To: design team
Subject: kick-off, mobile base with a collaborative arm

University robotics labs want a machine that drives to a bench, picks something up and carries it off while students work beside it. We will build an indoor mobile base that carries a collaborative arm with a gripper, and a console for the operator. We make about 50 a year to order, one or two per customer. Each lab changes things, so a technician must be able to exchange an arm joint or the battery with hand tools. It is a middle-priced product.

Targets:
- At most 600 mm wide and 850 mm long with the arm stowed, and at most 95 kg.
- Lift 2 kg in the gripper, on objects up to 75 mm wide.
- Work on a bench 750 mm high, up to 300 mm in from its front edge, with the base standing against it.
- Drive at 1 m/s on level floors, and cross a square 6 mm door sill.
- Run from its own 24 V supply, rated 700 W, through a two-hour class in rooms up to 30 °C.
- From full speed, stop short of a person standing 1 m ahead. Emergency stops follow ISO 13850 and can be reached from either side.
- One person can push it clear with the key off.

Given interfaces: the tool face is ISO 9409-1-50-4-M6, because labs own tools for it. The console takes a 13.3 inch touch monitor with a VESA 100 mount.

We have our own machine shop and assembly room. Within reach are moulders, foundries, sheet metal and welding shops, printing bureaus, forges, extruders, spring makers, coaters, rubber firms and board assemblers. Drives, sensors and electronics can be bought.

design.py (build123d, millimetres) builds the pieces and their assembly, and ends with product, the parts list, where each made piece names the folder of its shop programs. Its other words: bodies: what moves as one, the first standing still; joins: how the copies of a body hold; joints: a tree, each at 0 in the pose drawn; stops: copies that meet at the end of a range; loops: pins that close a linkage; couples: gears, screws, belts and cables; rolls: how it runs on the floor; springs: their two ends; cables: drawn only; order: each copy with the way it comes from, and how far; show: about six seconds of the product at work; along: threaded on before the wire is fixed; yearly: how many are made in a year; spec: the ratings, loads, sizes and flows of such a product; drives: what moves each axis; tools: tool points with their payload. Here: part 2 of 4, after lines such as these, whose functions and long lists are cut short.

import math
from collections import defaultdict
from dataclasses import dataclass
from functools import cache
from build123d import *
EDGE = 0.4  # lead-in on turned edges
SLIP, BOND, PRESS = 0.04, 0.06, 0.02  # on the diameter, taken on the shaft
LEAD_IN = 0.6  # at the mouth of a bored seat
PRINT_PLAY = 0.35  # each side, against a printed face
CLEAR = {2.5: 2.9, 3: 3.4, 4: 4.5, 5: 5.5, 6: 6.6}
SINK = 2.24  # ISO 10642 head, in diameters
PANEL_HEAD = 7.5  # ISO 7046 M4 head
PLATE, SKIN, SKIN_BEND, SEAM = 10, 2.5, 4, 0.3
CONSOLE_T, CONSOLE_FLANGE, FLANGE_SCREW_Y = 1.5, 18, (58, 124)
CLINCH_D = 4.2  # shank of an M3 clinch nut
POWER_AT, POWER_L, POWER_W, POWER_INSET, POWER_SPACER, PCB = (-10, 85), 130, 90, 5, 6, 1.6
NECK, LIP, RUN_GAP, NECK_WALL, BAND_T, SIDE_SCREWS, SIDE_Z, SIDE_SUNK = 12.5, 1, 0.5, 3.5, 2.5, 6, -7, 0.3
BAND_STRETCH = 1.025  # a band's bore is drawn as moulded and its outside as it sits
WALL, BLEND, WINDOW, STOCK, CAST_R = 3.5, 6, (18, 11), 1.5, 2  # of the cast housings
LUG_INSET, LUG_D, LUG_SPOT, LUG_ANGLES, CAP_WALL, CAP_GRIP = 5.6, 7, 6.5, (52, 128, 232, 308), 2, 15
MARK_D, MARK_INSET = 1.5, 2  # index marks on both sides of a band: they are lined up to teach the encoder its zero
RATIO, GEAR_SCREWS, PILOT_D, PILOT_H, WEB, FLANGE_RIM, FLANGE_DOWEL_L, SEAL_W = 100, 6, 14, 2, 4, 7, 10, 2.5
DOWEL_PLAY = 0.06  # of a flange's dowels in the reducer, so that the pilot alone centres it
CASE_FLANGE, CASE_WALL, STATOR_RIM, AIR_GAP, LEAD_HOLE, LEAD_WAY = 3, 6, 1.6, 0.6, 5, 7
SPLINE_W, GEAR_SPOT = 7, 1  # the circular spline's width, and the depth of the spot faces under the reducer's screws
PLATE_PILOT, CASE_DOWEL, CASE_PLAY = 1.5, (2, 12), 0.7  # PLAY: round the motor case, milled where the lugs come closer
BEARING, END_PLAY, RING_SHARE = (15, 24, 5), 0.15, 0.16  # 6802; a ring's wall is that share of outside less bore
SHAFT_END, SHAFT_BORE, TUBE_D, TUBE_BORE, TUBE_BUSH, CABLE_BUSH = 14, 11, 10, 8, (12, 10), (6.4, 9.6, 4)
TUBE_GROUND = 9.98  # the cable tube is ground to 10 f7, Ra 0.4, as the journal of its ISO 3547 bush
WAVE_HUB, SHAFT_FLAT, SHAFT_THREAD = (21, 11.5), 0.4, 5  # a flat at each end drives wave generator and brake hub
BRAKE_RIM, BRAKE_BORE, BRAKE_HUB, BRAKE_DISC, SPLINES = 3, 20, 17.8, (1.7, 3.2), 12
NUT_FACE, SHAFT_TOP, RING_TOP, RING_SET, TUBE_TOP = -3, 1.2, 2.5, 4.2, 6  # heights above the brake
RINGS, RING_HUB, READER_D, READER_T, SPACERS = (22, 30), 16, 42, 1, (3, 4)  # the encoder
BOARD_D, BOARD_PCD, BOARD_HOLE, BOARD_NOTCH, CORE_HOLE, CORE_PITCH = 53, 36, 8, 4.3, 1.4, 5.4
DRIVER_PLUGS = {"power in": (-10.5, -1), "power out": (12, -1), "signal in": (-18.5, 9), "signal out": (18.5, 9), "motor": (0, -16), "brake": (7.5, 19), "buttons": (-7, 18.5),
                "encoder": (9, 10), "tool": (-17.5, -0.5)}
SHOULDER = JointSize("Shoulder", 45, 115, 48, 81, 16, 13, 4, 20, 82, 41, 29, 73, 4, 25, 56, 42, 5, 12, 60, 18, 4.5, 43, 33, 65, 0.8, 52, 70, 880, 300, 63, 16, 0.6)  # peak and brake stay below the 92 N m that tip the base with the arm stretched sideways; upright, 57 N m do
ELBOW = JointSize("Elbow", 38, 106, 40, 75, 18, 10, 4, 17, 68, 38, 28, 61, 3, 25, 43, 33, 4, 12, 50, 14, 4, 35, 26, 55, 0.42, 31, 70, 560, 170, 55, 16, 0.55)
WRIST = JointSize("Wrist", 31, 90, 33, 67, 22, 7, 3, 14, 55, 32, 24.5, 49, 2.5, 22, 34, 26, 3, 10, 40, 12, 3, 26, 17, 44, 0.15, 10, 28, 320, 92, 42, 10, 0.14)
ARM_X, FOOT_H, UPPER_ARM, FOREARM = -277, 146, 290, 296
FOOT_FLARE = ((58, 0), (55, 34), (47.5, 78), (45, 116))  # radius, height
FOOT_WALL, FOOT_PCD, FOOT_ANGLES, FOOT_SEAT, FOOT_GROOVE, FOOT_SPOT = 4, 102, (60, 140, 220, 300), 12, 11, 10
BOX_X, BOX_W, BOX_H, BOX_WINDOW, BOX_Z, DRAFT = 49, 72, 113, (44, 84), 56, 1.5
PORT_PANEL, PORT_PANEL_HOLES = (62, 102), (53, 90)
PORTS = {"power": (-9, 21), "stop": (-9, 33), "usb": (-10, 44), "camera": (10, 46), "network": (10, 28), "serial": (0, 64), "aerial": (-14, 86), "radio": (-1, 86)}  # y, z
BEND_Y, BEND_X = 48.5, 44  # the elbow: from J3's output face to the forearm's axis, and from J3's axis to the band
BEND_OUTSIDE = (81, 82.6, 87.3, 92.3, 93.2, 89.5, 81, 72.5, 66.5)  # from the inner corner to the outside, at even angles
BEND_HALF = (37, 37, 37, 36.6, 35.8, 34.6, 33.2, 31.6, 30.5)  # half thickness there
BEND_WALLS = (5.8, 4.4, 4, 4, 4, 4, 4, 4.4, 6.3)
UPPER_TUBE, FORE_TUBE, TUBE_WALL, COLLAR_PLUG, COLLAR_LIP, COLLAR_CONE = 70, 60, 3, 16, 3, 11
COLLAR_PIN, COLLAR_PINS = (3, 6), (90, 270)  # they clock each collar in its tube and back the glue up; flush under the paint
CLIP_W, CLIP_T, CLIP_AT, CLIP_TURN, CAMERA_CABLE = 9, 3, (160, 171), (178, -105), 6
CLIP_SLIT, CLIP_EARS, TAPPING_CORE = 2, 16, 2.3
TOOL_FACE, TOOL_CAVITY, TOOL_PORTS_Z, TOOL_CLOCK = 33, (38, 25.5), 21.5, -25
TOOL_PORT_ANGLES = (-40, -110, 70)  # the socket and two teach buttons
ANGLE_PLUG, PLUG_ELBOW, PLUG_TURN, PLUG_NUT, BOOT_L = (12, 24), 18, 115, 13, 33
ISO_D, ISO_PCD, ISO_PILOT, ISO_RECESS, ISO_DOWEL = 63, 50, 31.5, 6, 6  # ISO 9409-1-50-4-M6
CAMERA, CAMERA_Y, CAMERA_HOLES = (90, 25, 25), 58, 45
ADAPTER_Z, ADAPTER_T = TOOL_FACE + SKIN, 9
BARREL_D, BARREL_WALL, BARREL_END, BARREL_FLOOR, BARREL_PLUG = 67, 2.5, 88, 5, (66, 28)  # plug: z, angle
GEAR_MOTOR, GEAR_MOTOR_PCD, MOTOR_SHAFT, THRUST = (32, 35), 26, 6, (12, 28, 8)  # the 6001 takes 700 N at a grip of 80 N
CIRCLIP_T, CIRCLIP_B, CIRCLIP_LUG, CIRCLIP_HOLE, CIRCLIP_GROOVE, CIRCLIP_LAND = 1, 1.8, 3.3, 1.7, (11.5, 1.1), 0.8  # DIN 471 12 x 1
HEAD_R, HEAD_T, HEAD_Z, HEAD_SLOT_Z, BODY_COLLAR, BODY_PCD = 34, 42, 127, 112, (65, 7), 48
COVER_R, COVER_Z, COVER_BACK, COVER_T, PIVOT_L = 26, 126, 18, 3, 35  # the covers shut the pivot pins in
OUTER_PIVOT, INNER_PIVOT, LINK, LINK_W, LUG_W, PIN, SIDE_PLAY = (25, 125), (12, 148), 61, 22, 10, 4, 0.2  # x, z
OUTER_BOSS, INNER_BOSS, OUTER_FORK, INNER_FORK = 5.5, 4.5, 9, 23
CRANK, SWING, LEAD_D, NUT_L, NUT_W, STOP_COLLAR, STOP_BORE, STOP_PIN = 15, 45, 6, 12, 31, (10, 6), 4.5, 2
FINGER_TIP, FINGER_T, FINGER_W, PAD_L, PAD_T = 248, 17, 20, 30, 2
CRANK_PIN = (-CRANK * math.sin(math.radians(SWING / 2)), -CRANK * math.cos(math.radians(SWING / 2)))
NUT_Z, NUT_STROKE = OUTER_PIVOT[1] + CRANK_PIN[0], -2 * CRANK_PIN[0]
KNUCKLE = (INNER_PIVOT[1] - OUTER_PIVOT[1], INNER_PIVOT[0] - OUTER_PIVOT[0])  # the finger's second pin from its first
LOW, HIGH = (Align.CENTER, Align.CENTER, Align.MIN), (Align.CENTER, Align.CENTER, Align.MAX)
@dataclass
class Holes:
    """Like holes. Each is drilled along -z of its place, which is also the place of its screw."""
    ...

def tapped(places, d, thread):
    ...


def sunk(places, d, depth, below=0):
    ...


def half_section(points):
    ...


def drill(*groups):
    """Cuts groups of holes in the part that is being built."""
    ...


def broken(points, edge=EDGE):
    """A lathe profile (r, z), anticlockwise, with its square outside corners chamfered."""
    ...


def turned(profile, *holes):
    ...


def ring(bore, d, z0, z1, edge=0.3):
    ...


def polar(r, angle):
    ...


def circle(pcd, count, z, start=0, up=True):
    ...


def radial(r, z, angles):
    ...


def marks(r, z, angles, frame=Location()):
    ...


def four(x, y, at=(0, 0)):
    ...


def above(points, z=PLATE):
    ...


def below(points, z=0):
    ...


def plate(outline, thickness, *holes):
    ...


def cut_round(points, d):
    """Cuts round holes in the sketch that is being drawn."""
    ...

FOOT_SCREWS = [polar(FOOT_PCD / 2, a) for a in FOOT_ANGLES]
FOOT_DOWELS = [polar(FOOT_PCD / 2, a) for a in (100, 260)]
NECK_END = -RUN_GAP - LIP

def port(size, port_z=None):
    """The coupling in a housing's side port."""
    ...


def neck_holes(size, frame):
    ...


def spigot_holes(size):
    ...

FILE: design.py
def spigot(size):
    """Its profile from the inner edge round to the top of the lip."""
    r, end = size.socket_r - SLIP / 2, RUN_GAP - NECK
    return [(size.socket_r - FLANGE_RIM, end), (r, end), (r, NECK_END), (size.neck_r, NECK_END), (size.neck_r, -RUN_GAP)]


def neck_body(size):
    root = [(size.socket_r, -NECK), (size.neck_r, -NECK)]
    return turned([*root, *broken([*root, (size.neck_r, NECK_END), (size.socket_r, NECK_END)])[4:]])


def make_band(size):
    with BuildPart() as band:
        revolve(half_section(ring(round(2 * size.neck_r / BAND_STRETCH, 1), 2 * size.r, 0.1 - NECK, -RUN_GAP - 0.1, 0.5)), Axis.Z)
    return band.part


# ================================================================ arm: housings and caps
def rim(size):
    return Plane(Pos(0, 0, size.rim_z) * Rot(0, -size.slant, 0))


def lug_tops(size):
    return [Pos(x, y, round(size.rim_z + x * math.tan(math.radians(size.slant)) - 2, 1)) for x, y in (polar(size.lug_r, a) for a in LUG_ANGLES)]


def gear_screws(size, z, up=False):
    return circle(size.gear_pcd, GEAR_SCREWS, z, 30, up)


def gear_heads(size):
    """The reducer's screws go in from the cap's end, beside the motor."""
    return gear_screws(size, size.bay_z - GEAR_SPOT, up=True)


def dowel_way(size, z, depth):
    """Clears the motor case's dowel, which clocks bearing plate, reducer and housing to each other."""
    return Holes(below([(size.gear_pcd / 2, 0)], z), CASE_DOWEL[0] + 0.2, depth)


def window_z(size):
    return size.bay_z + 1 + WINDOW[1] / 2


@cache
def housing_skin(size, port_z):
    """Barrel and port with their blend, long at every end."""
    with BuildPart() as skin:
        with Locations((0, 0, -20)):
            Cylinder(size.r, size.height + 30, rotation=(0, 0, 180), align=LOW)
        with BuildSketch(Plane.YZ):
            with Locations((0, port_z)):
                Circle(size.r - 1)
        extrude(amount=size.reach + 10)
        fillet([e for e in skin.edges() if e.geom_type not in (GeomType.CIRCLE, GeomType.LINE)], BLEND)
    return skin.part


def housing_room(size, port_z, stock=0, past=0):
    """All that is hollow: gear seat, motor room between the cap's lugs, port and cable window"""
    back = size.bay_z
    with BuildPart() as bay:
        with BuildSketch(Plane.XY.offset(back)) as outline:
            Circle(size.r - WALL)
            cut_round([polar(size.lug_r + 0.5, a) for a in LUG_ANGLES], LUG_D)
            fillet(outline.vertices().filter_by(lambda v: abs(v.Y) > 1), CAST_R + 1)
        extrude(amount=size.height - back + past)
        fillet(bay.edges().group_by(Axis.Z)[0], CAST_R)
    with BuildPart() as room:
        with BuildSketch(Plane.YZ):
            with Locations((0, port_z)):
                Circle(size.socket_r - STOCK)
        extrude(amount=size.reach + past)
        Cylinder(size.r + 0.2, size.height, align=LOW, rotation=(0, 0, 180), mode=Mode.SUBTRACT)
        gear, case = size.gear_d / 2 - stock, size.case_d / 2 + 0.2 - stock
        mouth = [(gear, -past)] if stock else [(gear + LEAD_IN, 0), (gear, LEAD_IN)]
        revolve(half_section([(0, -past), *mouth, (gear, size.seat_z - stock), (case, size.seat_z - stock), (case, back + CAST_R), (0, back + CAST_R)]), Axis.Z)
        with Locations((0.5 - size.case_d / 2, 0, size.seat_z - stock)):  # the motor's leads pass here as the motor goes in
            Cylinder(LEAD_WAY / 2, back - size.seat_z + CAST_R + stock, align=LOW)
        add(bay.part)
        if not stock:
            with Locations((0, 0, back + 2 * CAST_R)):
                Cylinder(size.case_d / 2 + CASE_PLAY, size.height - back, align=LOW)
        with BuildSketch(Plane.YZ.offset(size.r - 2 * WALL)):
            with Locations((0, window_z(size))):
                RectangleRounded(*WINDOW, 4)
        extrude(amount=2 * WALL + 0.5)
    return room.part


def housing_holes(size, port_z):
    seat, side = size.bay_z - size.seat_z, port(size, port_z)
    return [Holes(gear_screws(size, size.seat_z), CLEAR[size.gear_screw], seat), dowel_way(size, size.seat_z, seat + 1), neck_holes(size, side),
            marks(size.r, MARK_INSET, [180]), marks(size.r - 1, -NECK - MARK_INSET, [90, 270], side)]


def make_housing(size, port_z):
    with BuildPart() as housing:
        add(housing_skin(size, port_z))
        split(bisect_by=Plane.XY)
        split(bisect_by=rim(size), keep=Keep.BOTTOM)
        split(bisect_by=Plane.YZ.offset(size.reach - NECK), keep=Keep.BOTTOM)
        add(housing_room(size, port_z), mode=Mode.SUBTRACT)
        add(neck_body(size).moved(port(size, port_z)))
        with Locations(*lug_tops(size)):
            Cylinder(LUG_SPOT / 2, 6, align=LOW, mode=Mode.SUBTRACT)
        with Locations(*gear_heads(size)):
            Cylinder(size.gear_screw, GEAR_SPOT + CAST_R, align=LOW, mode=Mode.SUBTRACT)
        drill(tapped(lug_tops(size), 2.5, 6.5), *housing_holes(size, port_z))
    return housing.part


def dome(r, top, crown):
    with BuildSketch(Plane.XZ) as section:
        Rectangle(r, top, align=Align.MIN)
        fillet(section.vertices().group_by(Axis.Y)[-1].sort_by(Axis.X)[-1], crown)
    return section.sketch


def make_cap(size):
    lugs = lug_tops(size)
    with BuildPart() as room:
        revolve(dome(size.r - CAP_WALL, size.height - CAP_WALL, size.crown - CAP_WALL), Axis.Z)
        with Locations(*[Pos(p.position.X, p.position.Y) for p in lugs]):  # screw bosses
            Cylinder(LUG_D / 2 + 0.3, size.height, align=LOW, mode=Mode.SUBTRACT)
    with BuildPart() as cap:
        revolve(dome(size.r, size.height, size.crown), Axis.Z)
        add(room.part, mode=Mode.SUBTRACT)
        split(bisect_by=rim(size).offset(0.15))
        with Locations(*lugs):  # pegs that stand in the lugs' spot faces
            Cylinder(LUG_SPOT / 2 - 0.25, 5, align=LOW)
            Cylinder(CLEAR[2.5] / 2, CAP_GRIP, align=LOW, mode=Mode.SUBTRACT)
            with Locations((0, 0, CAP_GRIP)):
                Cylinder(2.5, size.height, align=LOW, mode=Mode.SUBTRACT)
        Cylinder(size.case_d / 2 + CASE_PLAY, size.brake_z + 1, align=LOW, mode=Mode.SUBTRACT)
    return cap.part


# ================================================================ arm: inside each joint, all
def out_screws(size, z):
    return circle(size.out_pcd, GEAR_SCREWS, z, 30, up=False)


def out_dowels(size, z):
    return circle(size.out_pcd, 2, z, up=False)


def board_screws(z):
    return circle(BOARD_PCD, 3, z, 90)


def brake_screws(size, z):
    return circle(size.brake_pcd, 3, z, 30)


def flange_profile(size):
    web, pilot, seat = -RUN_GAP - WEB, PILOT_D / 2 - SLIP / 2, TUBE_D / 2 + BOND / 2
    return broken([*spigot(size), (pilot, -RUN_GAP), (pilot, PILOT_H - RUN_GAP), (seat, PILOT_H - RUN_GAP), (seat, web + 1), (TUBE_BORE / 2, web + 1), (TUBE_BORE / 2, web), (size.socket_r - FLANGE_RIM, web)])


def flange_holes(size):
    return [Holes(out_screws(size, -RUN_GAP - WEB), CLEAR[size.out_screw], WEB + 0.5), spigot_holes(size),
            Holes(circle(size.out_pcd, 2, -RUN_GAP), size.out_screw, WEB + 0.5, sink=size.out_screw + 0.6, reamed=True)]


def make_output_flange(size):
    return turned(flange_profile(size), *flange_holes(size))


def cable_tube_ends(size):
    return 1 - RUN_GAP - WEB, size.encoder_z + TUBE_TOP


def cable_tube_profile(size):
    return ring(TUBE_BORE, TUBE_GROUND, *cable_tube_ends(size), 0.2)


def make_cable_tube(size):
    with BuildPart() as tube:
        revolve(half_section(cable_tube_profile(size)), Axis.Z)
    return tube.part


def make_cable_bush():  # the harness leaves the tube through it
    bore, flange, length = CABLE_BUSH
    return turned(broken([(bore / 2, -length), (TUBE_BORE / 2 - BOND / 2, -length), (TUBE_BORE / 2 - BOND / 2, 0), (flange / 2, 0), (flange / 2, 1), (bore / 2, 1)]))


def make_board_grommet():  # slit; it grips the cores, so that their twist stays in the tube and off the solder joints
    r, lip = BOARD_HOLE / 2, BOARD_HOLE / 2 + 0.8
    return turned(broken([(2.2, -1), (lip, -1), (lip, 0), (r, 0), (r, PCB), (lip, PCB), (lip, PCB + 1), (2.2, PCB + 1)]))


def plate_profile(size):
    z, r, pilot, seat = size.gear_l, size.gear_d / 2 - SLIP / 2, size.stator_d / 2, BEARING[1] / 2
    step = z + CASE_FLANGE + PLATE_PILOT
    return broken([(seat - 1.2, z), (r, z), (r, z + CASE_FLANGE), (pilot, z + CASE_FLANGE), (pilot, step), (seat + 1.5, step), (seat + 1.5, size.seat_z), (seat, size.seat_z),
                   (seat, z + 1), (seat - 1.2, z + 1)])


def through_holes(size, z):
    return Holes(gear_screws(size, z), CLEAR[size.gear_screw], CASE_FLANGE + 0.5)


def plate_holes(size):
    return [through_holes(size, size.gear_l), dowel_way(size, size.gear_l, CASE_FLANGE + 0.5)]


def make_bearing_plate(size):
    return turned(plate_profile(size), *plate_holes(size))


def case_profile(size):
    z, bore, seat, step = size.gear_l + CASE_FLANGE, size.stator_d / 2 + BOND / 2, BEARING[1] / 2, size.stack_z + size.stack
    r, room, floor = size.gear_d / 2 - SLIP / 2, size.stator_d / 2 - STATOR_RIM + 0.6, size.wall_z + BEARING[2] + END_PLAY
    return broken([(bore, z), (r, z), (r, size.seat_z), (size.case_d / 2, size.seat_z), (size.case_d / 2, size.brake_z), (seat - 1.2, size.brake_z), (seat - 1.2, floor), (seat, floor),
                   (seat, size.wall_z), (room, size.wall_z), (room, step), (bore, step)], 0.3)


def lead_z(size):
    return size.wall_z - LEAD_HOLE / 2 - 0.5


def case_holes(size):
    return [through_holes(size, size.gear_l + CASE_FLANGE), tapped(brake_screws(size, size.brake_z), 2.5, CASE_WALL + 1), Holes(radial(size.case_d / 2, lead_z(size), [180]), LEAD_HOLE, 4, sink=LEAD_HOLE + 1.2),
            Holes(below([(size.gear_pcd / 2, 0)], size.gear_l + CASE_FLANGE), CASE_DOWEL[0], CASE_FLANGE + 0.5, reamed=True)]


def make_motor_case(size):
    return turned(case_profile(size), *case_holes(size))


def shaft_seats(size):
    """What is ground, as diameter, from and to: the seats of wave generator, both bearings and brake hub."""
    shoulder, hub, tight = size.gear_l - 0.5, size.wall_z + BEARING[2] - 0.3, BEARING[0] + PRESS / 2
    return [(SHAFT_END - PRESS, shoulder - WAVE_HUB[1], shoulder), (tight, shoulder, size.seat_z), (tight, size.wall_z, hub), (BEARING[0] - SLIP, hub, size.encoder_z + SHAFT_TOP - SHAFT_THREAD)]


def shaft_flats(size):
    """x, from and to. They look at the low side of the housing's rim."""
    wave, _, _, hub = shaft_seats(size)
    return [(SHAFT_FLAT - SHAFT_END / 2, *wave[1:]), (SHAFT_FLAT - BEARING[0] / 2, hub[1], size.encoder_z + SHAFT_TOP)]


def shaft_profile(size, stock=0):
    """From the output end: wave generator, bearing, collar, rotor, bearing, brake hub and the encoder ring's thread. stock is left for grinding."""
    wave, front, rear, hub = [[(d / 2 + stock, z0), (d / 2 + stock, z1)] for d, z0, z1 in shaft_seats(size)]
    hub = [(r, z + ramp) for (r, z), ramp in zip(hub, (0.3, -0.5))]
    abut, rotor, thread, z1, top = 8.47, size.rotor_bore / 2 - BOND / 2, BEARING[0] / 2, size.stack_z + size.stack, size.encoder_z + SHAFT_TOP
    neck = [(rotor, z1), (abut, z1), (abut, size.wall_z)] if rotor > abut + 1 else [(rotor, size.wall_z)]
    return broken([(SHAFT_BORE / 2, wave[0][1]), *wave, *front, (abut, size.seat_z), (abut, size.stack_z - 2), (rotor + 1.5, size.stack_z - 2), (rotor + 1.5, size.stack_z), (rotor, size.stack_z),
                   *neck, *rear, *hub, (thread, top - SHAFT_THREAD), (thread, top), (TUBE_BUSH[0] / 2, top), (TUBE_BUSH[0] / 2, top - TUBE_BUSH[1]), (SHAFT_BORE / 2, top - TUBE_BUSH[1])], 0.3)


def make_motor_shaft(size):
    with BuildPart() as shaft:
        revolve(half_section(shaft_profile(size)), Axis.Z)
        for x, z0, z1 in shaft_flats(size):
            with Locations((x, 0, z0)):
                Box(2, SHAFT_END, z1 - z0, align=(Align.MAX, Align.CENTER, Align.MIN), mode=Mode.SUBTRACT)
    return shaft.part


def flatted_bore(d):
    with BuildSketch() as bore:
        Circle(d / 2)
        split(bisect_by=Plane.YZ.offset(SHAFT_FLAT - d / 2 - SLIP / 2))
    return bore.sketch


def spline_r(size):
    return round(size.frame * 1.27, 1)  # a frame size is the pitch diameter in tenths of an inch


def race(size):
    """The crossed roller bearing: its inner ring's radius and width, and the middle and depth of its grooves."""
    w = size.gear_l - size.cup_l
    return size.out_d / 2, w, (w + SEAL_W) / 2, round(0.38 * (w - SEAL_W), 1)


def gear_taps(size):
    """Blind threads in the outer ring's soft skirt, which end well short of the hardened raceway."""
    top = size.gear_l - SPLINE_W
    return Holes(gear_screws(size, top, up=True), size.gear_screw, size.gear_screw_l - (size.bay_z - GEAR_SPOT - top) + 1.5)


def make_output_bearing_outer(size):
    (r, w, z, v), top = race(size), size.gear_l - SPLINE_W
    profile = broken([(r + 3, 0), (size.gear_d / 2 - SLIP / 4, 0), (size.gear_d / 2 - SLIP / 4, top), (spline_r(size) + 1, top), (spline_r(size) + 1, w + 0.5), (r + 0.3, w + 0.5)])
    with BuildPart() as outer:
        revolve(half_section([*profile, (r + 0.3, z + v - 0.2), (r + v + 0.1, z), (r + 0.3, z - v + 0.2), (r + 0.3, SEAL_W), (r + 3, SEAL_W)]), Axis.Z)
        drill(gear_taps(size))
    return outer.part


def out_thread(size):
    return size.out_screw_l - WEB + 0.5


def make_output_bearing_inner(size):
    r, w, z, v = race(size)
    return turned([(PILOT_D / 2 + EDGE, -RUN_GAP), (r, -RUN_GAP), (r, z - v), (r + v, z), (r, z + v), (r, w), (SHAFT_BORE / 2, w), (SHAFT_BORE / 2, PILOT_H), (PILOT_D / 2, PILOT_H), (PILOT_D / 2, 0)],
                  Holes(out_screws(size, -RUN_GAP), size.out_screw, out_thread(size)),
                  Holes(out_dowels(size, -RUN_GAP), size.out_screw + DOWEL_PLAY, FLANGE_DOWEL_L - WEB + 0.2, sink=size.out_screw + 0.6))


def make_output_seal(size):
    r = race(size)[0]
    return turned([(r + 0.05, 0), (r + 3, 0), (r + 3, SEAL_W), (r + 2, SEAL_W), (r + 2, 1), (r + 1, 1), (r + 0.6, SEAL_W - 0.5), (r + 0.05, SEAL_W - 0.5)])


def make_flexspline(size):
    w, r, top = race(size)[1], spline_r(size), size.gear_l - 0.5
    return turned([(SHAFT_BORE / 2, w), (0.63 * r, w), (0.63 * r, w + 2), (r, w + 2), (r, top), (r - 0.6, top), (r - 0.6, w + 2.6), (SHAFT_BORE / 2, w + 2.6)])


def oring_bore(size):
    return round(2 * spline_r(size)) + 3


def make_circular_spline(size):
    z0, z1, r, groove = size.gear_l - SPLINE_W, size.gear_l, size.gear_d / 2 - SLIP / 4, oring_bore(size) / 2 - 0.3
    return turned([(spline_r(size) + 0.1, z0), (r, z0), (r, z1 - EDGE), (r - EDGE, z1), (groove + 2.1, z1), (groove + 2.1, z1 - 1.15), (groove, z1 - 1.15), (groove, z1), (spline_r(size) + 0.1, z1)],
                  Holes(gear_screws(size, z0), CLEAR[size.gear_screw], 8), dowel_way(size, z0, 8))


def wave_screw(size):
    return radial(WAVE_HUB[0] / 2, shaft_seats(size)[0][1] + 2.7, [180])


def make_wave_generator(size):
    (_, z0, z1), r, hub = shaft_seats(size)[0], spline_r(size) - 0.65, WAVE_HUB[0] / 2
    with BuildPart() as wave:
        revolve(half_section(broken([(0, z0), (hub, z0), (hub, z1 - 6), (r, z1 - 6), (r, z1), (r - 5, z1), (r - 5, z1 - 2), (9, z1 - 2), (9, z1), (0, z1)], 0.3)), Axis.Z)
        extrude(flatted_bore(SHAFT_END), z1, mode=Mode.SUBTRACT)
        drill(Holes(wave_screw(size), 3, 5))
    return wave.part


def make_oring(size):
    with BuildPart() as seal:
        Torus(oring_bore(size) / 2 + 0.75, 0.75)
    return seal.part


def make_stator(size):
    with BuildPart() as stack:
        revolve(half_section(ring(size.gap_d, size.stator_d, 0, size.stack)), Axis.Z)
        with PolarLocations(size.gap_d / 2, 18):  # slot mouths
            Box(2.4, 1.2, size.stack, align=LOW, mode=Mode.SUBTRACT)
    return stack.part


def make_winding(size):
    return turned(ring(size.gap_d + 2.6, size.stator_d - 2 * STATOR_RIM, 0, size.winding, 1))


def make_rotor(size):
    return turned(ring(size.rotor_bore, size.gap_d - 2 * AIR_GAP, 0, size.stack))


def ball_track(r, width):
    return [(r, width / 2 - 1.2), (r - 0.6, width / 2), (r, width / 2 + 1.2)]


def make_bearing_inner(bore, d, width):
    r = bore / 2 + RING_SHARE * (d - bore)
    return turned(broken([(bore / 2, 0), (r, 0), *ball_track(r, width), (r, width), (bore / 2, width)], 0.3))


def make_bearing_outer(bore, d, width):
    """With its balls and seals, which stand back from the faces."""
    r, rim_r = bore / 2 + RING_SHARE * (d - bore) + 0.05, d / 2 - RING_SHARE * (d - bore)
    return turned([(r, 0.3), (rim_r, 0.3), (rim_r, 0), (d / 2 - 0.3, 0), (d / 2, 0.3), (d / 2, width - 0.3), (d / 2 - 0.3, width), (rim_r, width), (rim_r, width - 0.3), (r, width - 0.3),
                   *ball_track(r, width)[::-1]])


def make_brake(size):
    r, bore, slot, (z0, z1) = size.brake_d / 2, BRAKE_BORE / 2, size.brake_pcd / 2 - BRAKE_RIM + 0.5, BRAKE_DISC
    return turned([(bore, 0), (r, 0), (r, size.brake_l), (bore, size.brake_l), (bore, z1 + 0.05), (slot, z1 + 0.05), (slot, z0 - 0.05), (bore, z0 - 0.05)],
                  Holes(brake_screws(size, size.brake_l), CLEAR[2.5], size.brake_l), Holes(board_screws(size.brake_l), 2.5, 5))


def splines(play=0):
    with BuildSketch() as outline:
        Circle(BRAKE_HUB / 2 + play)
        with PolarLocations(BRAKE_HUB / 2, SPLINES):
            Rectangle(1.4 + 2 * play, 2 + 2 * play)
    return outline.sketch


def make_brake_disc(size):  # it floats on the hub's splines, so the shaft's end play doesn't make it drag
    with BuildPart() as disc:
        with BuildSketch(Plane.XY.offset(BRAKE_DISC[0])):
            Circle(size.brake_pcd / 2 - BRAKE_RIM)
            add(splines(SLIP), mode=Mode.SUBTRACT)
        extrude(amount=BRAKE_DISC[1] - BRAKE_DISC[0])
    return disc.part


def make_brake_hub(size):  # clamped between the bearing's inner ring and the motor's encoder ring
    foot = BEARING[2] - CASE_WALL
    with BuildPart() as hub:
        with BuildSketch(Plane.XY.offset(foot)):
            Circle(BRAKE_HUB / 2)
        extrude(amount=size.brake_l + NUT_FACE - foot)
        extrude(splines(), sum(BRAKE_DISC))
        extrude(flatted_bore(BEARING[0]), size.brake_l, both=True, mode=Mode.SUBTRACT)
    return hub.part


def make_motor_ring():  # its hub is the shaft's nut and gets medium thread locker; two holes take a pin spanner
    bore, hub, rim_r, r = BEARING[0] / 2, BRAKE_BORE / 2 - 0.5, RINGS[0] / 2 + 0.4, RINGS[1] / 2
    return turned([(bore, NUT_FACE), (hub, NUT_FACE), (hub, 0.4), (r, 0.4), (r, RING_TOP), (rim_r, RING_TOP), (rim_r, SHAFT_TOP), (bore, SHAFT_TOP)], Holes(circle(hub + rim_r, 2, SHAFT_TOP, 90), 1.5, 1))


RING_SCREW = radial(RING_HUB / 2, RING_SET, [180])


def make_output_ring():  # its lip rests on the tube's end, and a set screw holds it
    bore, hub, r, z, top = TUBE_D / 2, RING_HUB / 2, RINGS[0] / 2, SHAFT_TOP + 0.4, TUBE_TOP + 0.6
    return turned([(bore, z), (r, z), (r, RING_TOP), (hub, RING_TOP), (hub, top), (TUBE_BORE / 2, top), (TUBE_BORE / 2, TUBE_TOP), (bore, TUBE_TOP)], Holes(RING_SCREW, 2.5, 4))


def make_encoder_reader():
    with BuildPart() as reader:
        with BuildSketch():
            Circle(READER_D / 2)
            Circle(RING_HUB / 2 + 0.5, mode=Mode.SUBTRACT)
            cut_round([p.position for p in board_screws(0)], 2.7)
        extrude(amount=READER_T)
    return reader.part


def driver_board_outline():
    with BuildSketch() as outline:
        Circle(BOARD_D / 2)
        cut_round([(0, 0)], BOARD_HOLE)
        cut_round([polar(WRIST.lug_r, a) for a in LUG_ANGLES], 2 * BOARD_NOTCH)  # the wrist cap's bosses
        cut_round([polar(BOARD_D / 2, a) for a in (0, 180)], 2 * BOARD_NOTCH)  # harness and motor leads
        cut_round([p.position for p in board_screws(0)], 2.7)
    return outline.sketch


def make_driver_board():
    cores = [(x, y + k * CORE_PITCH / 2) for x, y in (DRIVER_PLUGS["power in"], DRIVER_PLUGS["power out"]) for k in (-1, 1)]
    return plate(driver_board_outline(), PCB, Holes(above(cores, PCB), CORE_HOLE, PCB))


# ================================================================ arm: foot, elbow and tubes
FOOT_TOP = Pos(0, 0, FOOT_H)
PANEL_PLACE = Plane((BOX_X, 0, 0), (0, 1, 0), (1, 0, 0)).location  # x across, y up
PANEL_SCREWS = four(PORT_PANEL_HOLES[0] / 2, PORT_PANEL_HOLES[1] / 2, (0, BOX_Z))
CONTROLLER_SCREWS = [(12, 18), (12, 86)]
FOOT_HOLES = [Holes(above(FOOT_SCREWS, FOOT_SEAT), CLEAR[5], FOOT_SEAT), Holes(below(FOOT_DOWELS), 5.05, 7, reamed=True), tapped([PANEL_PLACE * Pos(p) for p in PANEL_SCREWS], 3, 6),
              neck_holes(SHOULDER, FOOT_TOP), marks(SHOULDER.r, -NECK - MARK_INSET, [270], FOOT_TOP)]


def flare(inset, top):
    points = [(r - inset, z) for r, z in FOOT_FLARE]
    with BuildSketch(Plane.XZ) as section:
        with BuildLine():
            Spline(*points, tangents=((-0.04, 1), (0, 1)))
            Polyline(points[-1], (points[-1][0], top), (0, top), (0, 0), points[0])
        make_face()
    return section.sketch


def foot_skin(stock=0):
    """The flared body with the connector box, and a groove for each screw."""
    with BuildPart() as skin:
        revolve(flare(0, FOOT_H - NECK), Axis.Z)
        with BuildSketch(Plane.XZ):
            with Locations((0, -5)):
                Rectangle(BOX_X + 5, BOX_H + 5, align=Align.MIN)
        extrude(amount=BOX_W / 2, both=True, taper=DRAFT)
        split(bisect_by=Plane.XY)
        split(bisect_by=Plane.YZ.offset(BOX_X + stock), keep=Keep.BOTTOM)
        with BuildSketch(Plane.XY.offset(FOOT_SEAT + STOCK)):
            for x, y in FOOT_SCREWS:
                r, out = FOOT_GROOVE / 2, math.copysign(30, y)
                with BuildLine():
                    ThreePointArc((x - r, y), (x, y - math.copysign(r, y)), (x + r, y))
                    Polyline((x + r, y), (x + r + 1, y + out), (x - r - 1, y + out), (x - r, y))
                make_face()
        extrude(amount=BOX_H, dir=(0, 0, 1), mode=Mode.SUBTRACT)
    return skin.part


def foot_room(past=0):
    """The controller's room, with a rib behind each screw groove and a sole to stand on"""
    with BuildPart() as room:
        revolve(flare(FOOT_WALL, FOOT_H - NECK - 6), Axis.Z)
        split(bisect_by=Plane.XY.offset(FOOT_SEAT - 2))
        split(bisect_by=Plane.YZ.offset(BOX_X - 8), keep=Keep.BOTTOM)
        with Locations(*FOOT_SCREWS):
            Cylinder(FOOT_GROOVE / 2 + FOOT_WALL + 1, FOOT_H, align=LOW, mode=Mode.SUBTRACT)
        with Locations((0, 0, -past)):
            Cylinder(SHOULDER.socket_r - STOCK, FOOT_H + 2 * past, align=LOW)
        with BuildSketch(Plane.YZ.offset(BOX_X / 2)):
            with Locations((0, BOX_Z)):
                RectangleRounded(*BOX_WINDOW, 4)
        extrude(amount=BOX_X / 2 + past)
    return room.part

def make_foot():
    with BuildPart() as foot:
        add(foot_skin())
        add(foot_room(), mode=Mode.SUBTRACT)
        add(neck_body(SHOULDER).moved(FOOT_TOP))
        with Locations(*FOOT_HOLES[0].places):
            Cylinder(FOOT_SPOT / 2, 2, align=LOW, mode=Mode.SUBTRACT)
        drill(*FOOT_HOLES)
    return foot.part


SOCKETS = {"power": (11, 11, 5.5), "stop": (17, 9, 1), "usb": (14, 8, 1), "camera": (15, 13, 1), "network": (15, 13, 1), "serial": (22, 12, 4),
           "aerial": (6.4, 6.4, 3.2), "radio": (6.4, 6.4, 3.2)}  # width, height, corner


def socket_outlines(grow, names=SOCKETS):
    with BuildSketch() as outlines:
        for name in names:
            w, h, r = SOCKETS[name]
            with Locations(PORTS[name]):
                if 2 * r == w:
                    Circle(r + grow)
                else:
                    RectangleRounded(w + 2 * grow, h + 2 * grow, max(r + grow, 0.3))
    return outlines.sketch


def make_port_panel():
    with BuildPart() as panel:
        with BuildSketch():
            with Locations((0, BOX_Z)):
                RectangleRounded(*PORT_PANEL, 3)
            add(socket_outlines(0.2), mode=Mode.SUBTRACT)
            cut_round(PANEL_SCREWS + CONTROLLER_SCREWS, CLEAR[3])
        extrude(amount=CONSOLE_T)
    return panel.part


PLUGS = {"power": 68, "stop": 14, "usb": 26, "camera": 18, "network": 18}  # length in front of the socket
SOCKET_OUT, PLUG_GRIP = 3, 0.03  # the contacts press on a plug by so much


def make_controller():  # behind the panel
    with BuildPart() as unit:
        with BuildSketch():
            with Locations((0, BOX_Z)):
                RectangleRounded(BOX_WINDOW[0] - 2, BOX_WINDOW[1] - 2, 4)
        extrude(amount=-62)
        extrude(socket_outlines(0), SOCKET_OUT)
        extrude(socket_outlines(0, ["aerial", "radio"]), 11)
        extrude(socket_outlines(0, ["serial"]), 7)
        extrude(Pos(0, 0, SOCKET_OUT) * socket_outlines(-1, PLUGS), -8, mode=Mode.SUBTRACT)
        drill(Holes(above(CONTROLLER_SCREWS, 0), 3, 6))
    return unit.part


def make_plug(name):
    with BuildPart() as plug:
        extrude(Pos(0, 0, SOCKET_OUT) * socket_outlines(PLUG_GRIP - 1, [name]), -7)
        extrude(Pos(0, 0, SOCKET_OUT) * socket_outlines(0.5, [name]), PLUGS[name])
    return plug.part


POWER_GRIP, FERRITE, POWER_RIBS = (12, 15), (15, 20), (16, 19, 22, 25)  # diameter and length of each; where each groove of the boot begins


def make_power_plug():
    """Grip, ribbed boot and ferrite are moulded onto the lead."""
    nose, grip, lump, end = SOCKETS["power"][0] / 2 + PLUG_GRIP - 1, POWER_GRIP[0] / 2, FERRITE[0] / 2, PLUGS["power"]
    ribs = [p for z in POWER_RIBS for p in ((5.3, z), (4.3, z), (4.3, z + 1.5), (5.3, z + 1.5))]
    section = half_section([(0, -7), (nose, -7), (nose, 0), (grip, 0), (grip, POWER_GRIP[1]), *ribs, (4.3, 30), (4.3, end - FERRITE[1]), (lump, end - FERRITE[1] + 3), (lump, end - 5), (4.3, end), (0, end)])
    with BuildPart() as plug:
        revolve(Pos(*PORTS["power"], SOCKET_OUT) * section, Axis(PORTS["power"], (0, 0, 1)))
    return plug.part


BEND_PORT = Plane((BEND_X + NECK, 0, -BEND_Y), (0, 0, 1), (1, 0, 0)).location


def oval(plane, a, b):
    """An ellipse in four like spans, so that a loft through such sections can't twist."""
    def spot(angle):
        u, v = polar(1, angle)
        return plane.origin + plane.x_dir * (a * u) + plane.y_dir * (b * v)
    return Wire([Edge.make_spline([spot(k) for k in range(start, start + 91, 15)], [(spot(k + 1) - spot(k - 1)) * 7.5 for k in (start, start + 90)], parameters=list(range(7)), scale=False)
                 for start in (0, 90, 180, 270)])


def bend_body(walls=(0,) * len(BEND_HALF)):
    """Oval sections that fan round the inner corner, from J3's band to the forearm's."""
    corner, sections = Vector(BEND_X, 0, -NECK), []
    first, last = BEND_X - BEND_HALF[0], BEND_Y - NECK - BEND_HALF[-1]
    for k, (far, half, wall) in enumerate(zip(BEND_OUTSIDE, BEND_HALF, walls)):
        share = k / (len(BEND_HALF) - 1)
        (c, s), near = polar(1, 90 * share), first + (last - first) * share
        sections.append(oval(Plane(corner - Vector(c, 0, s) * ((far + near) / 2), (c, 0, s), (-s, 0, c)), (far - near) / 2 - wall, half - wall))
    return Solid.make_loft(sections)


BEND_HOLES = [neck_holes(ELBOW, Location()), neck_holes(WRIST, BEND_PORT), marks(BEND_HALF[0], -NECK - MARK_INSET, [90, 270])]


def bend_room(past=0, stock=0):
    with BuildPart() as room:
        add(bend_body([wall + stock for wall in BEND_WALLS]))
        for size, frame in ((ELBOW, Location()), (WRIST, BEND_PORT)):
            with Locations(frame * Pos(0, 0, -NECK - 0.5)):
                Cylinder(size.socket_r - STOCK, NECK + past, align=LOW)
    return room.part


def make_elbow_bend():
    with BuildPart() as bend:
        add(bend_body())
        add([neck_body(ELBOW), neck_body(WRIST).moved(BEND_PORT)])
        add(bend_room(), mode=Mode.SUBTRACT)
        drill(*BEND_HOLES)
    return bend.part


def collar_length(size):
    return COLLAR_CONE if size is SHOULDER else COLLAR_LIP


def collar_profile(size, tube):
    """A spigot, a lip or cone in view, and a plug that is bonded in the tube."""
    z, plug, bore = collar_length(size) - RUN_GAP, tube / 2 - TUBE_WALL + 0.25 - BOND, size.socket_r - FLANGE_RIM
    shown = [(size.r - 1, -RUN_GAP), (size.r - 1, 1), (tube / 2 + 0.5, z)] if size is SHOULDER else [(size.r - 0.5, -RUN_GAP), (size.r - 0.5, z)]
    inside = [(plug - 2.5, z + COLLAR_PLUG), (plug - 2.5, 0), (bore, 0)]
    return broken([*spigot(size), *shown, (plug, z), (plug, z + COLLAR_PLUG), *inside])


def collar_holes(size, tube):
    pins = radial(tube / 2 - TUBE_WALL + 0.25, collar_length(size) - RUN_GAP + COLLAR_PLUG / 2, COLLAR_PINS)
    return [spigot_holes(size), Holes(pins, COLLAR_PIN[0], 4, reamed=True)]


def make_collar(size, tube):
    return turned(collar_profile(size, tube), *collar_holes(size, tube))


UPPER_TUBE_L = UPPER_ARM - SHOULDER.reach - ELBOW.reach - COLLAR_CONE - COLLAR_LIP + 2 * RUN_GAP
FORE_TUBE_L = FOREARM - BEND_X - NECK - WRIST.reach - 2 * COLLAR_LIP + 2 * RUN_GAP


def tube_profile(d, length):
    bore, seat, deep = d / 2 - TUBE_WALL, d / 2 - TUBE_WALL + 0.25, COLLAR_PLUG + 1
    return broken([(seat, 0), (d / 2, 0), (d / 2, length), (seat, length), (seat, length - deep), (bore, length - deep - 1), (bore, deep + 1), (seat, deep)], 0.3)


def tube_holes(d, length):
    return Holes([p for z in (COLLAR_PLUG / 2, length - COLLAR_PLUG / 2) for p in radial(d / 2, z, COLLAR_PINS)], COLLAR_PIN[0], 4, reamed=True)


def make_tube(d, length):
    return turned(tube_profile(d, length), tube_holes(d, length))


def clip_eye(tube):
    return tube / 2 + CAMERA_CABLE / 2 + 0.5


def clip_screw(tube):
    return Pos(tube / 2 + CLIP_T + 3.5, CLIP_EARS / 2, 0) * Rot(-90, 0, 0)


def make_cable_band(tube, turn):
    with BuildPart() as band:
        with BuildSketch():
            Circle(tube / 2 + CLIP_T)
            with PolarLocations(clip_eye(tube), 1, turn):
                Circle(CAMERA_CABLE / 2 + 0.2 + CLIP_T)
                Circle(CAMERA_CABLE / 2 + 0.2, mode=Mode.SUBTRACT)
                Rectangle(CAMERA_CABLE, CAMERA_CABLE - 0.5, align=(Align.MAX, Align.CENTER), mode=Mode.SUBTRACT)
            with Locations((tube / 2, 0)):  # a screw draws the ears together
                RectangleRounded(2 * CLIP_T + 15, CLIP_EARS, 1.5)
                Rectangle(2 * CLIP_T + 16, CLIP_SLIT, mode=Mode.SUBTRACT)
            Circle(tube / 2 + 0.1, mode=Mode.SUBTRACT)
        extrude(amount=CLIP_W / 2, both=True)
        drill(Holes([clip_screw(tube)], TAPPING_CORE, CLIP_EARS), Holes([clip_screw(tube)], CLEAR[3], (CLIP_EARS - CLIP_SLIT) / 2))
    return band.part


# ================================================================ tool flange, camera and gripper
TOOL_COUPLING = Rot(0, 180, 0)
ISO_SCREWS = [polar(ISO_PCD / 2, TOOL_CLOCK + 45 + 90 * k) for k in range(4)]
ISO_PIN = [polar(ISO_PCD / 2, TOOL_CLOCK + 180)]
TOOL_PORTS = radial(ISO_D / 2, TOOL_PORTS_Z, TOOL_PORT_ANGLES)
TOOL_PROFILE = broken([(WRIST.socket_r, -NECK_END), (WRIST.neck_r, -NECK_END), (WRIST.neck_r, NECK), (ISO_D / 2, NECK), (ISO_D / 2, TOOL_FACE), (ISO_PILOT / 2, TOOL_FACE),
                       (ISO_PILOT / 2, TOOL_FACE - ISO_RECESS), (0, TOOL_FACE - ISO_RECESS), (0, TOOL_CAVITY[1]), (TOOL_CAVITY[0] / 2, TOOL_CAVITY[1]), (TOOL_CAVITY[0] / 2, NECK + 0.5), (WRIST.socket_r, NECK + 0.5)])
TOOL_HOLES = [neck_holes(WRIST, TOOL_COUPLING), tapped(above(ISO_SCREWS, TOOL_FACE), 6, 11), Holes(above(ISO_PIN, TOOL_FACE), ISO_DOWEL, 8, reamed=True), tapped(TOOL_PORTS, 12, 11),
              marks(ISO_D / 2, NECK + MARK_INSET, [0])]
BARREL_BORE = BARREL_D - 2 * BARREL_WALL
BARREL_SCREWS = (0, 90, 180, 270)
ADAPTER_PROFILE = broken([(0, TOOL_FACE - ISO_RECESS + 1), (ISO_PILOT / 2 - SLIP / 2, TOOL_FACE - ISO_RECESS + 1), (ISO_PILOT / 2 - SLIP / 2, ADAPTER_Z), (BARREL_BORE / 2 - SLIP / 2, ADAPTER_Z),
                          (BARREL_BORE / 2 - SLIP / 2, ADAPTER_Z + ADAPTER_T), (0, ADAPTER_Z + ADAPTER_T)])
ADAPTER_HOLES = [Holes(above(ISO_SCREWS, ADAPTER_Z + ADAPTER_T), CLEAR[6], ADAPTER_T + 0.5), Holes(above(ISO_PIN, ADAPTER_Z + ADAPTER_T), ISO_DOWEL + 0.1, ADAPTER_T + 0.5),
                 tapped(radial(BARREL_BORE / 2, ADAPTER_Z + 5, BARREL_SCREWS), 3, 8)]
MOTOR_FACE = BARREL_END - BARREL_FLOOR
BARREL_PROFILE = broken([(BARREL_BORE / 2, ADAPTER_Z), (BARREL_D / 2, ADAPTER_Z), (BARREL_D / 2, BARREL_END), (8.5, BARREL_END), (8.5, MOTOR_FACE), (BARREL_BORE / 2, MOTOR_FACE)])
BARREL_SOCKET = radial(BARREL_D / 2, BARREL_PLUG[0], BARREL_PLUG[1:])
BODY_SCREWS = circle(BODY_PCD, 4, MOTOR_FACE, 45, up=False)
BARREL_HOLES = [sunk(radial(BARREL_D / 2, ADAPTER_Z + 5, BARREL_SCREWS), 3, BARREL_WALL + 0.5, 0.1), sunk(circle(GEAR_MOTOR_PCD, 4, BARREL_END), 3, BARREL_FLOOR + 0.5, 0.1),
                Holes(circle(BODY_PCD, 4, BARREL_END, 45), CLEAR[3], BARREL_FLOOR + 0.5), tapped(BARREL_SOCKET, 8, BARREL_WALL + 2)]
CAMERA_SCREWS = [(-CAMERA_HOLES / 2, CAMERA_Y), (CAMERA_HOLES / 2, CAMERA_Y)]


def make_tool_flange():
    return turned(TOOL_PROFILE, *TOOL_HOLES)


def make_gripper_adapter():
    return turned(ADAPTER_PROFILE, *ADAPTER_HOLES)


def make_gripper_barrel():
    return turned(BARREL_PROFILE, *BARREL_HOLES)


def make_camera_plate():
    with BuildPart() as bracket:
        with BuildSketch():
            Circle(BARREL_D / 2 - 0.5)
            with Locations((0, CAMERA_Y / 2 + 8)):
                RectangleRounded(CAMERA_HOLES + 15, CAMERA_Y, 5)
            cut_round([(0, 0)], ISO_PILOT + 0.3)
            cut_round(ISO_SCREWS, CLEAR[6])
            cut_round(ISO_PIN, ISO_DOWEL + 0.3)
            cut_round(CAMERA_SCREWS, CLEAR[3])
        extrude(amount=SKIN)
    return bracket.part


def make_camera():
    with BuildPart() as camera:
        with BuildSketch():
            RectangleRounded(CAMERA[0], CAMERA[1], 11)
        extrude(amount=CAMERA[2])
        fillet(camera.edges().group_by(Axis.Z)[0], 3)
        with Locations((0, 0, CAMERA[2])), Locations((-30, 0), (-14, 0), (12, 0), (30, 0)):  # lenses and projector
            Cylinder(4.5, 0.8, align=HIGH, mode=Mode.SUBTRACT)
        drill(Holes(below([(x, 0) for x, _ in CAMERA_SCREWS]), 3, 4.5))
    return camera.part


def make_round_plug(nose, d, length):
    """A moulded cable plug with its boot."""
    return turned([(0, -nose[1]), (nose[0] / 2, -nose[1]), (nose[0] / 2, 0), (d / 2, 0), (d / 2, 0.55 * length), (d / 2 - 1.5, 0.62 * length), (d / 2 - 2.2, length), (0, length)])


PLUG_ARM = Pos(0, 0, PLUG_ELBOW) * Rot(0, 90, 0)


def make_angle_plug():
    """The metal elbow of the tool plug, with its end cap and its gland nut."""
    r, top = ANGLE_PLUG[0] / 2, ANGLE_PLUG[1]
    with BuildPart() as plug:
        revolve(half_section(broken([(0, -5.5), (4, -5.5), (4, 0), (r, 0), (r, 10), (r - 0.6, 10), (r - 0.6, 11), (r, 11), (r, top), (0, top)])), Axis.Z)
        with Locations(PLUG_ARM):
            Cylinder(r - 1.5, PLUG_NUT, align=LOW)
        with BuildSketch(Plane(PLUG_ARM).offset(PLUG_NUT)):
            RegularPolygon(r - 1, 6, major_radius=False)
        extrude(amount=-5)
    return plug.part


def make_plug_boot():
    ribs = [p for z in (17, 21, 25) for p in ((4.3, z), (3.5, z), (3.5, z + 1.5), (4.3, z + 1.5))]
    return turned([(0, 0), (5, 0), (5, 13), *ribs, (3.5, BOOT_L), (0, BOOT_L)])


def make_gear_motor():
    d, length = GEAR_MOTOR
    return turned(broken([(0, -length), (d / 2, -length), (d / 2, 0), (8.48, 0), (8.48, 2), (MOTOR_SHAFT / 2 + 0.05, 2), (MOTOR_SHAFT / 2 + 0.05, -6.1), (0, -6.1)], 0.3), Holes(circle(GEAR_MOTOR_PCD, 4, 0), 3, 6))


def make_gear_motor_shaft():
    with BuildPart() as shaft:
        revolve(half_section(broken([(0, -6), (MOTOR_SHAFT / 2 - SLIP / 4, -6), (MOTOR_SHAFT / 2 - SLIP / 4, 18), (0, 18)], 0.3)), Axis.Z)
        with Locations((MOTOR_SHAFT / 2 - 0.5, 0, 9)):
            Box(2, MOTOR_SHAFT, 10, align=(Align.MIN, Align.CENTER, Align.MIN), mode=Mode.SUBTRACT)
    return shaft.part


NUT_STOP = NUT_Z + NUT_L / 2 + NUT_STROKE  # the nut meets the collar when the fingers are wide open
CIRCLIP_Z = BARREL_END + THRUST[2]
LEAD_START, LEAD_STEP, LEAD_END, LEAD_SET, LEAD_SEAT_END = 108, 136.5, 143, CIRCLIP_Z + 3.5, CIRCLIP_Z + CIRCLIP_GROOVE[1] + CIRCLIP_LAND
LEAD_PROFILE = broken([(0, BARREL_END - 2.5), (7.4, BARREL_END - 2.5), (7.4, BARREL_END), (THRUST[0] / 2 + PRESS / 4, BARREL_END), (THRUST[0] / 2 + PRESS / 4, LEAD_SEAT_END),
                       (5.8, LEAD_SEAT_END + 0.5), (5.8, LEAD_START - 3), (LEAD_D / 2, LEAD_START - 3), (LEAD_D / 2, LEAD_STEP),
                       (STOP_BORE / 2 - SLIP / 2, LEAD_STEP), (STOP_BORE / 2 - SLIP / 2, LEAD_END), (0, LEAD_END)])
LEAD_HOLES = [Holes(below([(0, 0)], BARREL_END - 2.5), MOTOR_SHAFT, 16.5, reamed=True), tapped(radial(5.8, LEAD_SET, [0]), 3, 4.2),
              Holes(radial(STOP_BORE / 2, NUT_STOP + STOP_COLLAR[1] / 2, [0]), STOP_PIN, STOP_BORE + 1, reamed=True)]
STOP_PROFILE = broken([(0, 0), (STOP_COLLAR[0] / 2, 0), (STOP_COLLAR[0] / 2, STOP_COLLAR[1]), (0, STOP_COLLAR[1])])
STOP_HOLES = [Holes([Pos(0, 0, STOP_COLLAR[1])], STOP_BORE, STOP_COLLAR[1] + 1, reamed=True),
              Holes(radial(STOP_COLLAR[0] / 2, STOP_COLLAR[1] / 2, [0]), STOP_PIN, STOP_COLLAR[0] + 1, reamed=True)]


def make_lead_screw():  # its shoulder takes the thrust as the fingers shut, and a circlip as they open
    with BuildPart() as screw:
        revolve(half_section(LEAD_PROFILE), Axis.Z)
        with BuildSketch(Plane.XZ):
            with Locations((CIRCLIP_GROOVE[0] / 2, CIRCLIP_Z)):
                Rectangle(CIRCLIP_B, CIRCLIP_GROOVE[1], align=Align.MIN)
        revolve(axis=Axis.Z, mode=Mode.SUBTRACT)
        drill(*LEAD_HOLES)
    return screw.part


def make_circlip():
    r = CIRCLIP_GROOVE[0] / 2
    lugs = [polar(r + CIRCLIP_LUG / 2, angle) for angle in (-115, -65)]
    with BuildPart() as clip:
        with BuildSketch():
            with Locations((0, 0.2 * CIRCLIP_B)):  # it thins toward its lugs
                Circle(r + 0.8 * CIRCLIP_B)
            with Locations(*lugs):
                Circle(CIRCLIP_HOLE)
            cut_round(lugs, CIRCLIP_HOLE)
            Circle(r, mode=Mode.SUBTRACT)
            Rectangle(CIRCLIP_LUG, 2 * r, align=(Align.CENTER, Align.MAX), mode=Mode.SUBTRACT)
        extrude(amount=CIRCLIP_T)
    return clip.part


def make_stop_collar():  # it slides on the screw's plain end until the cross holes meet, and the pin takes the nut's thrust
    return turned(STOP_PROFILE, *STOP_HOLES)


NUT_THREAD = tapped([Pos(0, NUT_L / 2, 0) * Rot(-90, 0, 0)], LEAD_D, NUT_L + 2)


def nut_outline():
    with BuildSketch() as outline:
        RectangleRounded(NUT_W, NUT_L, 1)
        with Locations((-NUT_W / 2, 0), (NUT_W / 2, 0)):  # the crank pins run in these forks
            SlotOverall(2 * (NUT_W / 2 - OUTER_PIVOT[0] + CRANK) + PIN + 1, PIN + 0.06, mode=Mode.SUBTRACT)
    return outline.sketch


def make_lead_nut():
    with BuildPart() as nut:
        extrude(nut_outline(), LUG_W / 2, both=True)
        drill(NUT_THREAD)
    return nut.part


def cover_outline(grow=0):
    """In the plane of the fingers: x across, y along the tool."""
    with BuildSketch() as outline:
        with Locations((0, COVER_Z)):
            Circle(COVER_R + grow)
        with Locations((0, COVER_Z - COVER_BACK - 60)):
            Circle(62 - grow, mode=Mode.SUBTRACT)
        fillet(outline.vertices().filter_by(lambda v: v.Y < COVER_Z - 5), 2 + grow)
    return outline.sketch


def make_gripper_cover():
    return plate(cover_outline(), COVER_T)


PIVOTS = [(side * x, z) for side in (-1, 1) for x, z in (OUTER_PIVOT, INNER_PIVOT)]
PIVOT_HOLES = Holes([Pos(x, HEAD_T / 2, z) * Rot(-90, 0, 0) for x, z in PIVOTS], PIN, HEAD_T + 1, reamed=True)


def make_gripper_body():
    collar_top = BARREL_END + BODY_COLLAR[1]
    with BuildPart() as body:
        with BuildSketch(Plane.XZ):
            with Locations((0, HEAD_Z)):
                Circle(HEAD_R)
        extrude(amount=HEAD_T / 2, both=True)
        fillet(body.edges().filter_by(GeomType.CIRCLE), 4)
        for rise, half_x, half_y, corner in ((0, 30.5, 30.5, 30), (5, 28, 25.5, 22), (12, 28.5, 21.6, 13), (24, 31.5, 19, 6)):  # the waisted neck
            with BuildSketch(Plane.XY.offset(collar_top + rise)):
                RectangleRounded(2 * half_x, 2 * half_y, corner)
        loft()
        revolve(half_section(broken([(0, BARREL_END), (BODY_COLLAR[0] / 2, BARREL_END), (BODY_COLLAR[0] / 2, collar_top), (0, collar_top)], 1)), Axis.Z)
        with Locations((0, 0, HEAD_SLOT_Z)):
            Box(3 * HEAD_R, LINK_W + 2 * PRINT_PLAY, 2 * HEAD_R, align=LOW, mode=Mode.SUBTRACT)
        seat, shoulder = BARREL_END + THRUST[2], THRUST[1] / 2 - 2
        revolve(half_section([(0, BARREL_END), (THRUST[1] / 2, BARREL_END), (THRUST[1] / 2, seat), (shoulder, seat), (shoulder, LEAD_START - 2), (4, LEAD_START - 2), (4, HEAD_SLOT_Z), (0, HEAD_SLOT_Z)]),
                Axis.Z, mode=Mode.SUBTRACT)
        for depth in (HEAD_T / 2 - COVER_T, -HEAD_T / 2 - 5):
            extrude(Plane.XZ.offset(depth) * cover_outline(PRINT_PLAY), COVER_T + 5, dir=(0, -1, 0), mode=Mode.SUBTRACT)
        drill(PIVOT_HOLES, Holes(circle(BODY_PCD, 4, BARREL_END, 45, up=False), TAPPING_CORE, 9.5))
    return body.part


# Links and fingers lie in their own xy plane: x along the tool, y outward, the first pin at the origin.
def bar(a, b, r):
    with BuildSketch() as outline:
        SlotCenterPoint(((a[0] + b[0]) / 2, (a[1] + b[1]) / 2), b, 2 * r)
    return outline.sketch


def outer_link_outline():
    with BuildSketch() as outline:
        add(bar((0, 0), (LINK, 0), OUTER_BOSS))
        add(bar((0, 0), CRANK_PIN, INNER_BOSS))
        for corner in ((PIN, -OUTER_BOSS, 0), (-OUTER_BOSS, -1, 0)):
            fillet(outline.vertices().sort_by_distance(corner)[0], 5.5)
    return outline.sketch


def link_holes(*pressed):
    """The pivot runs on its pin; the other pins are pressed in."""
    return [Holes([Pos(0, 0, LINK_W / 2)], PIN + 0.05, LINK_W + 1, reamed=True), Holes(above(pressed, LINK_W / 2), PIN, LINK_W + 1, reamed=True)]


OUTER_HOLES, INNER_HOLES = link_holes((LINK, 0), CRANK_PIN), link_holes((LINK, 0))
FINGER_HOLES = Holes(above([(0, 0), KNUCKLE], LUG_W / 2), PIN + 0.1, LUG_W + 1, reamed=True)
FORK_W = LUG_W + SIDE_PLAY


def make_outer_link():
    with BuildPart() as link:
        extrude(outer_link_outline(), LINK_W / 2, both=True)
        with Locations((LINK, 0)):
            Box(2 * OUTER_FORK, 4 * OUTER_BOSS, FORK_W, mode=Mode.SUBTRACT)
        with Locations((0, -OUTER_BOSS - CRANK / 2)):
            Box(2 * CRANK, CRANK, FORK_W, mode=Mode.SUBTRACT)
        drill(*OUTER_HOLES)
    return link.part


def make_inner_link():
    with BuildPart() as link:
        extrude(bar((0, 0), (LINK, 0), INNER_BOSS), LINK_W / 2, both=True)
        with Locations((LINK, 0)):
            Box(2 * INNER_FORK, 4 * INNER_BOSS, FORK_W, mode=Mode.SUBTRACT)
        drill(*INNER_HOLES)
    return link.part


TIP_X, GRIP_Y = FINGER_TIP - OUTER_PIVOT[1] - LINK, PAD_T - OUTER_PIVOT[0]
BLADE_X = KNUCKLE[0] + INNER_BOSS + 1.5


def finger_outline():
    with BuildSketch() as outline:
        with BuildLine():
            back = ThreePointArc(polar(OUTER_BOSS, 65), polar(OUTER_BOSS, 150), polar(OUTER_BOSS, 235))
            Polyline(back @ 1, (KNUCKLE[0] - 3, KNUCKLE[1] - 5), (BLADE_X - 1, GRIP_Y), (TIP_X, GRIP_Y), (TIP_X, GRIP_Y + FINGER_T - 3), (BLADE_X + 8, GRIP_Y + FINGER_T), (KNUCKLE[0] - 2, -4), back @ 0)
        make_face()
        fillet(outline.vertices().group_by(Axis.X)[-1].sort_by(Axis.Y)[-1], 4)
    return outline.sketch


def make_finger():
    with BuildPart() as finger:
        extrude(finger_outline(), FINGER_W / 2, both=True)
        with Locations((BLADE_X, 0, LUG_W / 2), (BLADE_X, 0, -FINGER_W / 2)):  # the lug that lies in the links' forks
            Box(2 * BLADE_X, 4 * FINGER_T, (FINGER_W - LUG_W) / 2, align=(Align.MAX, Align.CENTER, Align.MIN), mode=Mode.SUBTRACT)
        drill(FINGER_HOLES)
    return finger.part


def make_finger_pad():
    with BuildPart() as pad:
        with BuildSketch():
            RectangleRounded(PAD_L, FINGER_W - 1, 2)
        extrude(amount=PAD_T)
    return pad.part


def pin_profile(stock=0):
    r = PIN / 2 + PRESS / 2 + stock
    return [(0, -LINK_W), (PIN / 2 - 0.3, -LINK_W), (r, 0.6 - LINK_W), (r, 0), (3.5, 0), (3.5, 0.6), (2.6, 1.6), (1.2, 2.1), (0, 2.1)]


def make_finger_pin():
    return turned(pin_profile())


# ================================================================ standard parts
def make_screw(standard, d, length):
    """The face that bears on the work is at z = 0; countersunk and set screws have their top there."""
    r, tip = d / 2, 0.1 * d
    head = {"ISO4762": [(r, 0), (0.75 * d + 0.5, 0), (0.75 * d + 0.5, 0.9 * d), (0.65 * d + 0.5, d)],
            "ISO7380": [(r, 0), (0.95 * d, 0), (0.95 * d, 0.1 * d), (0.75 * d, 0.35 * d), (0.4 * d, 0.55 * d)],
            "TAPPING": [(r, 0), (0.96 * d, 0), (0.96 * d, 0.5 * d), (0.55 * d, 0.8 * d)],
            "ISO10642": [(r, r - SINK * r), (SINK * r, 0)],
            "ISO7046": [(r, r - PANEL_HEAD / 2), (PANEL_HEAD / 2, 0)],
            "ISO4026": [(r, 0)]}[standard]
    top = head[-1][1]
    with BuildPart() as screw:
        revolve(half_section([(0, -length), (r - tip, -length), (r, tip - length), *head, (0, top)]), Axis.Z)
        with BuildSketch(Plane.XY.offset(top)):
            if standard in ("ISO7046", "TAPPING"):
                Rectangle(d, 0.22 * d)
                Rectangle(0.22 * d, d)
            else:
                RegularPolygon({"ISO4762": 0.4, "ISO4026": 0.25}.get(standard, 0.32) * d, 6, major_radius=False)
        extrude(amount=-0.35 * d, mode=Mode.SUBTRACT)
    return screw.part


def make_clinch_nut():
    return turned([(1.5, -0.9), (CLINCH_D / 2, -0.9), (CLINCH_D / 2, 0), (3.15, 0), (3.15, 1.5), (1.5, 1.5)])


def make_lock_nut():
    with BuildPart() as nut:
        with BuildSketch():
            RegularPolygon(3.5, 6, major_radius=False)
        extrude(amount=3.2)
        Cylinder(3.3, 5, align=LOW)
        Cylinder(2, 5, align=LOW, mode=Mode.SUBTRACT)
    return nut.part


def make_dowel(d, length):
    return turned(broken([(0, 0), (d / 2, 0), (d / 2, length), (0, length)], 0.1 * d))


def make_sleeve(bore, d, length):
    return turned(ring(bore, d, 0, length, 0.2))


# ================================================================ where each copy goes, what holds it, and in which order
PLACES, BODIES, JOINS, ORDER = defaultdict(list), defaultdict(list, frame=[]), [], []
JOINTS, COUPLES, DRIVES, LOOPS, STOP_PAIRS, SPRINGS, CABLES = [], [], [], [], [], [], []
SCREW_KINDS = {"Cap": "ISO4762", "Sunk": "ISO10642", "Button": "ISO7380", "Set": "ISO4026", "Panel": "ISO7046", "Tapping": "TAPPING"}
SCREWS = {}
UP, DOWN, HOME = (0, 0, 1), (0, 0, -1), Location()


def put(piece, place, body="frame"):
    PLACES[piece].append(place)
    BODIES[body].append(copy := f"{piece}-{len(PLACES[piece])}")
    return copy


def point(frame, *local):
    return [round(v, 3) for v in (frame * Pos(*local or (0, 0, 0))).position]


def way(frame, local=UP):
    return [round(v, 6) for v in (frame * Pos(*local)).position - frame.position]


def step(copies, frame=HOME, local=UP, travel=150):
    return {"put": [copies] if isinstance(copies, str) else list(copies), "from": way(frame, local), "travel": travel}


def group(name, steps):
    """Builds the steps aside, and gives the name under which they go in together."""
    ORDER.append({"group": name, "steps": [{"put": steps[0]["put"]}, *steps[1:]]})
    return "@" + name


def join(how, first, *others):
    JOINS.extend([first, other, how] for other in others)
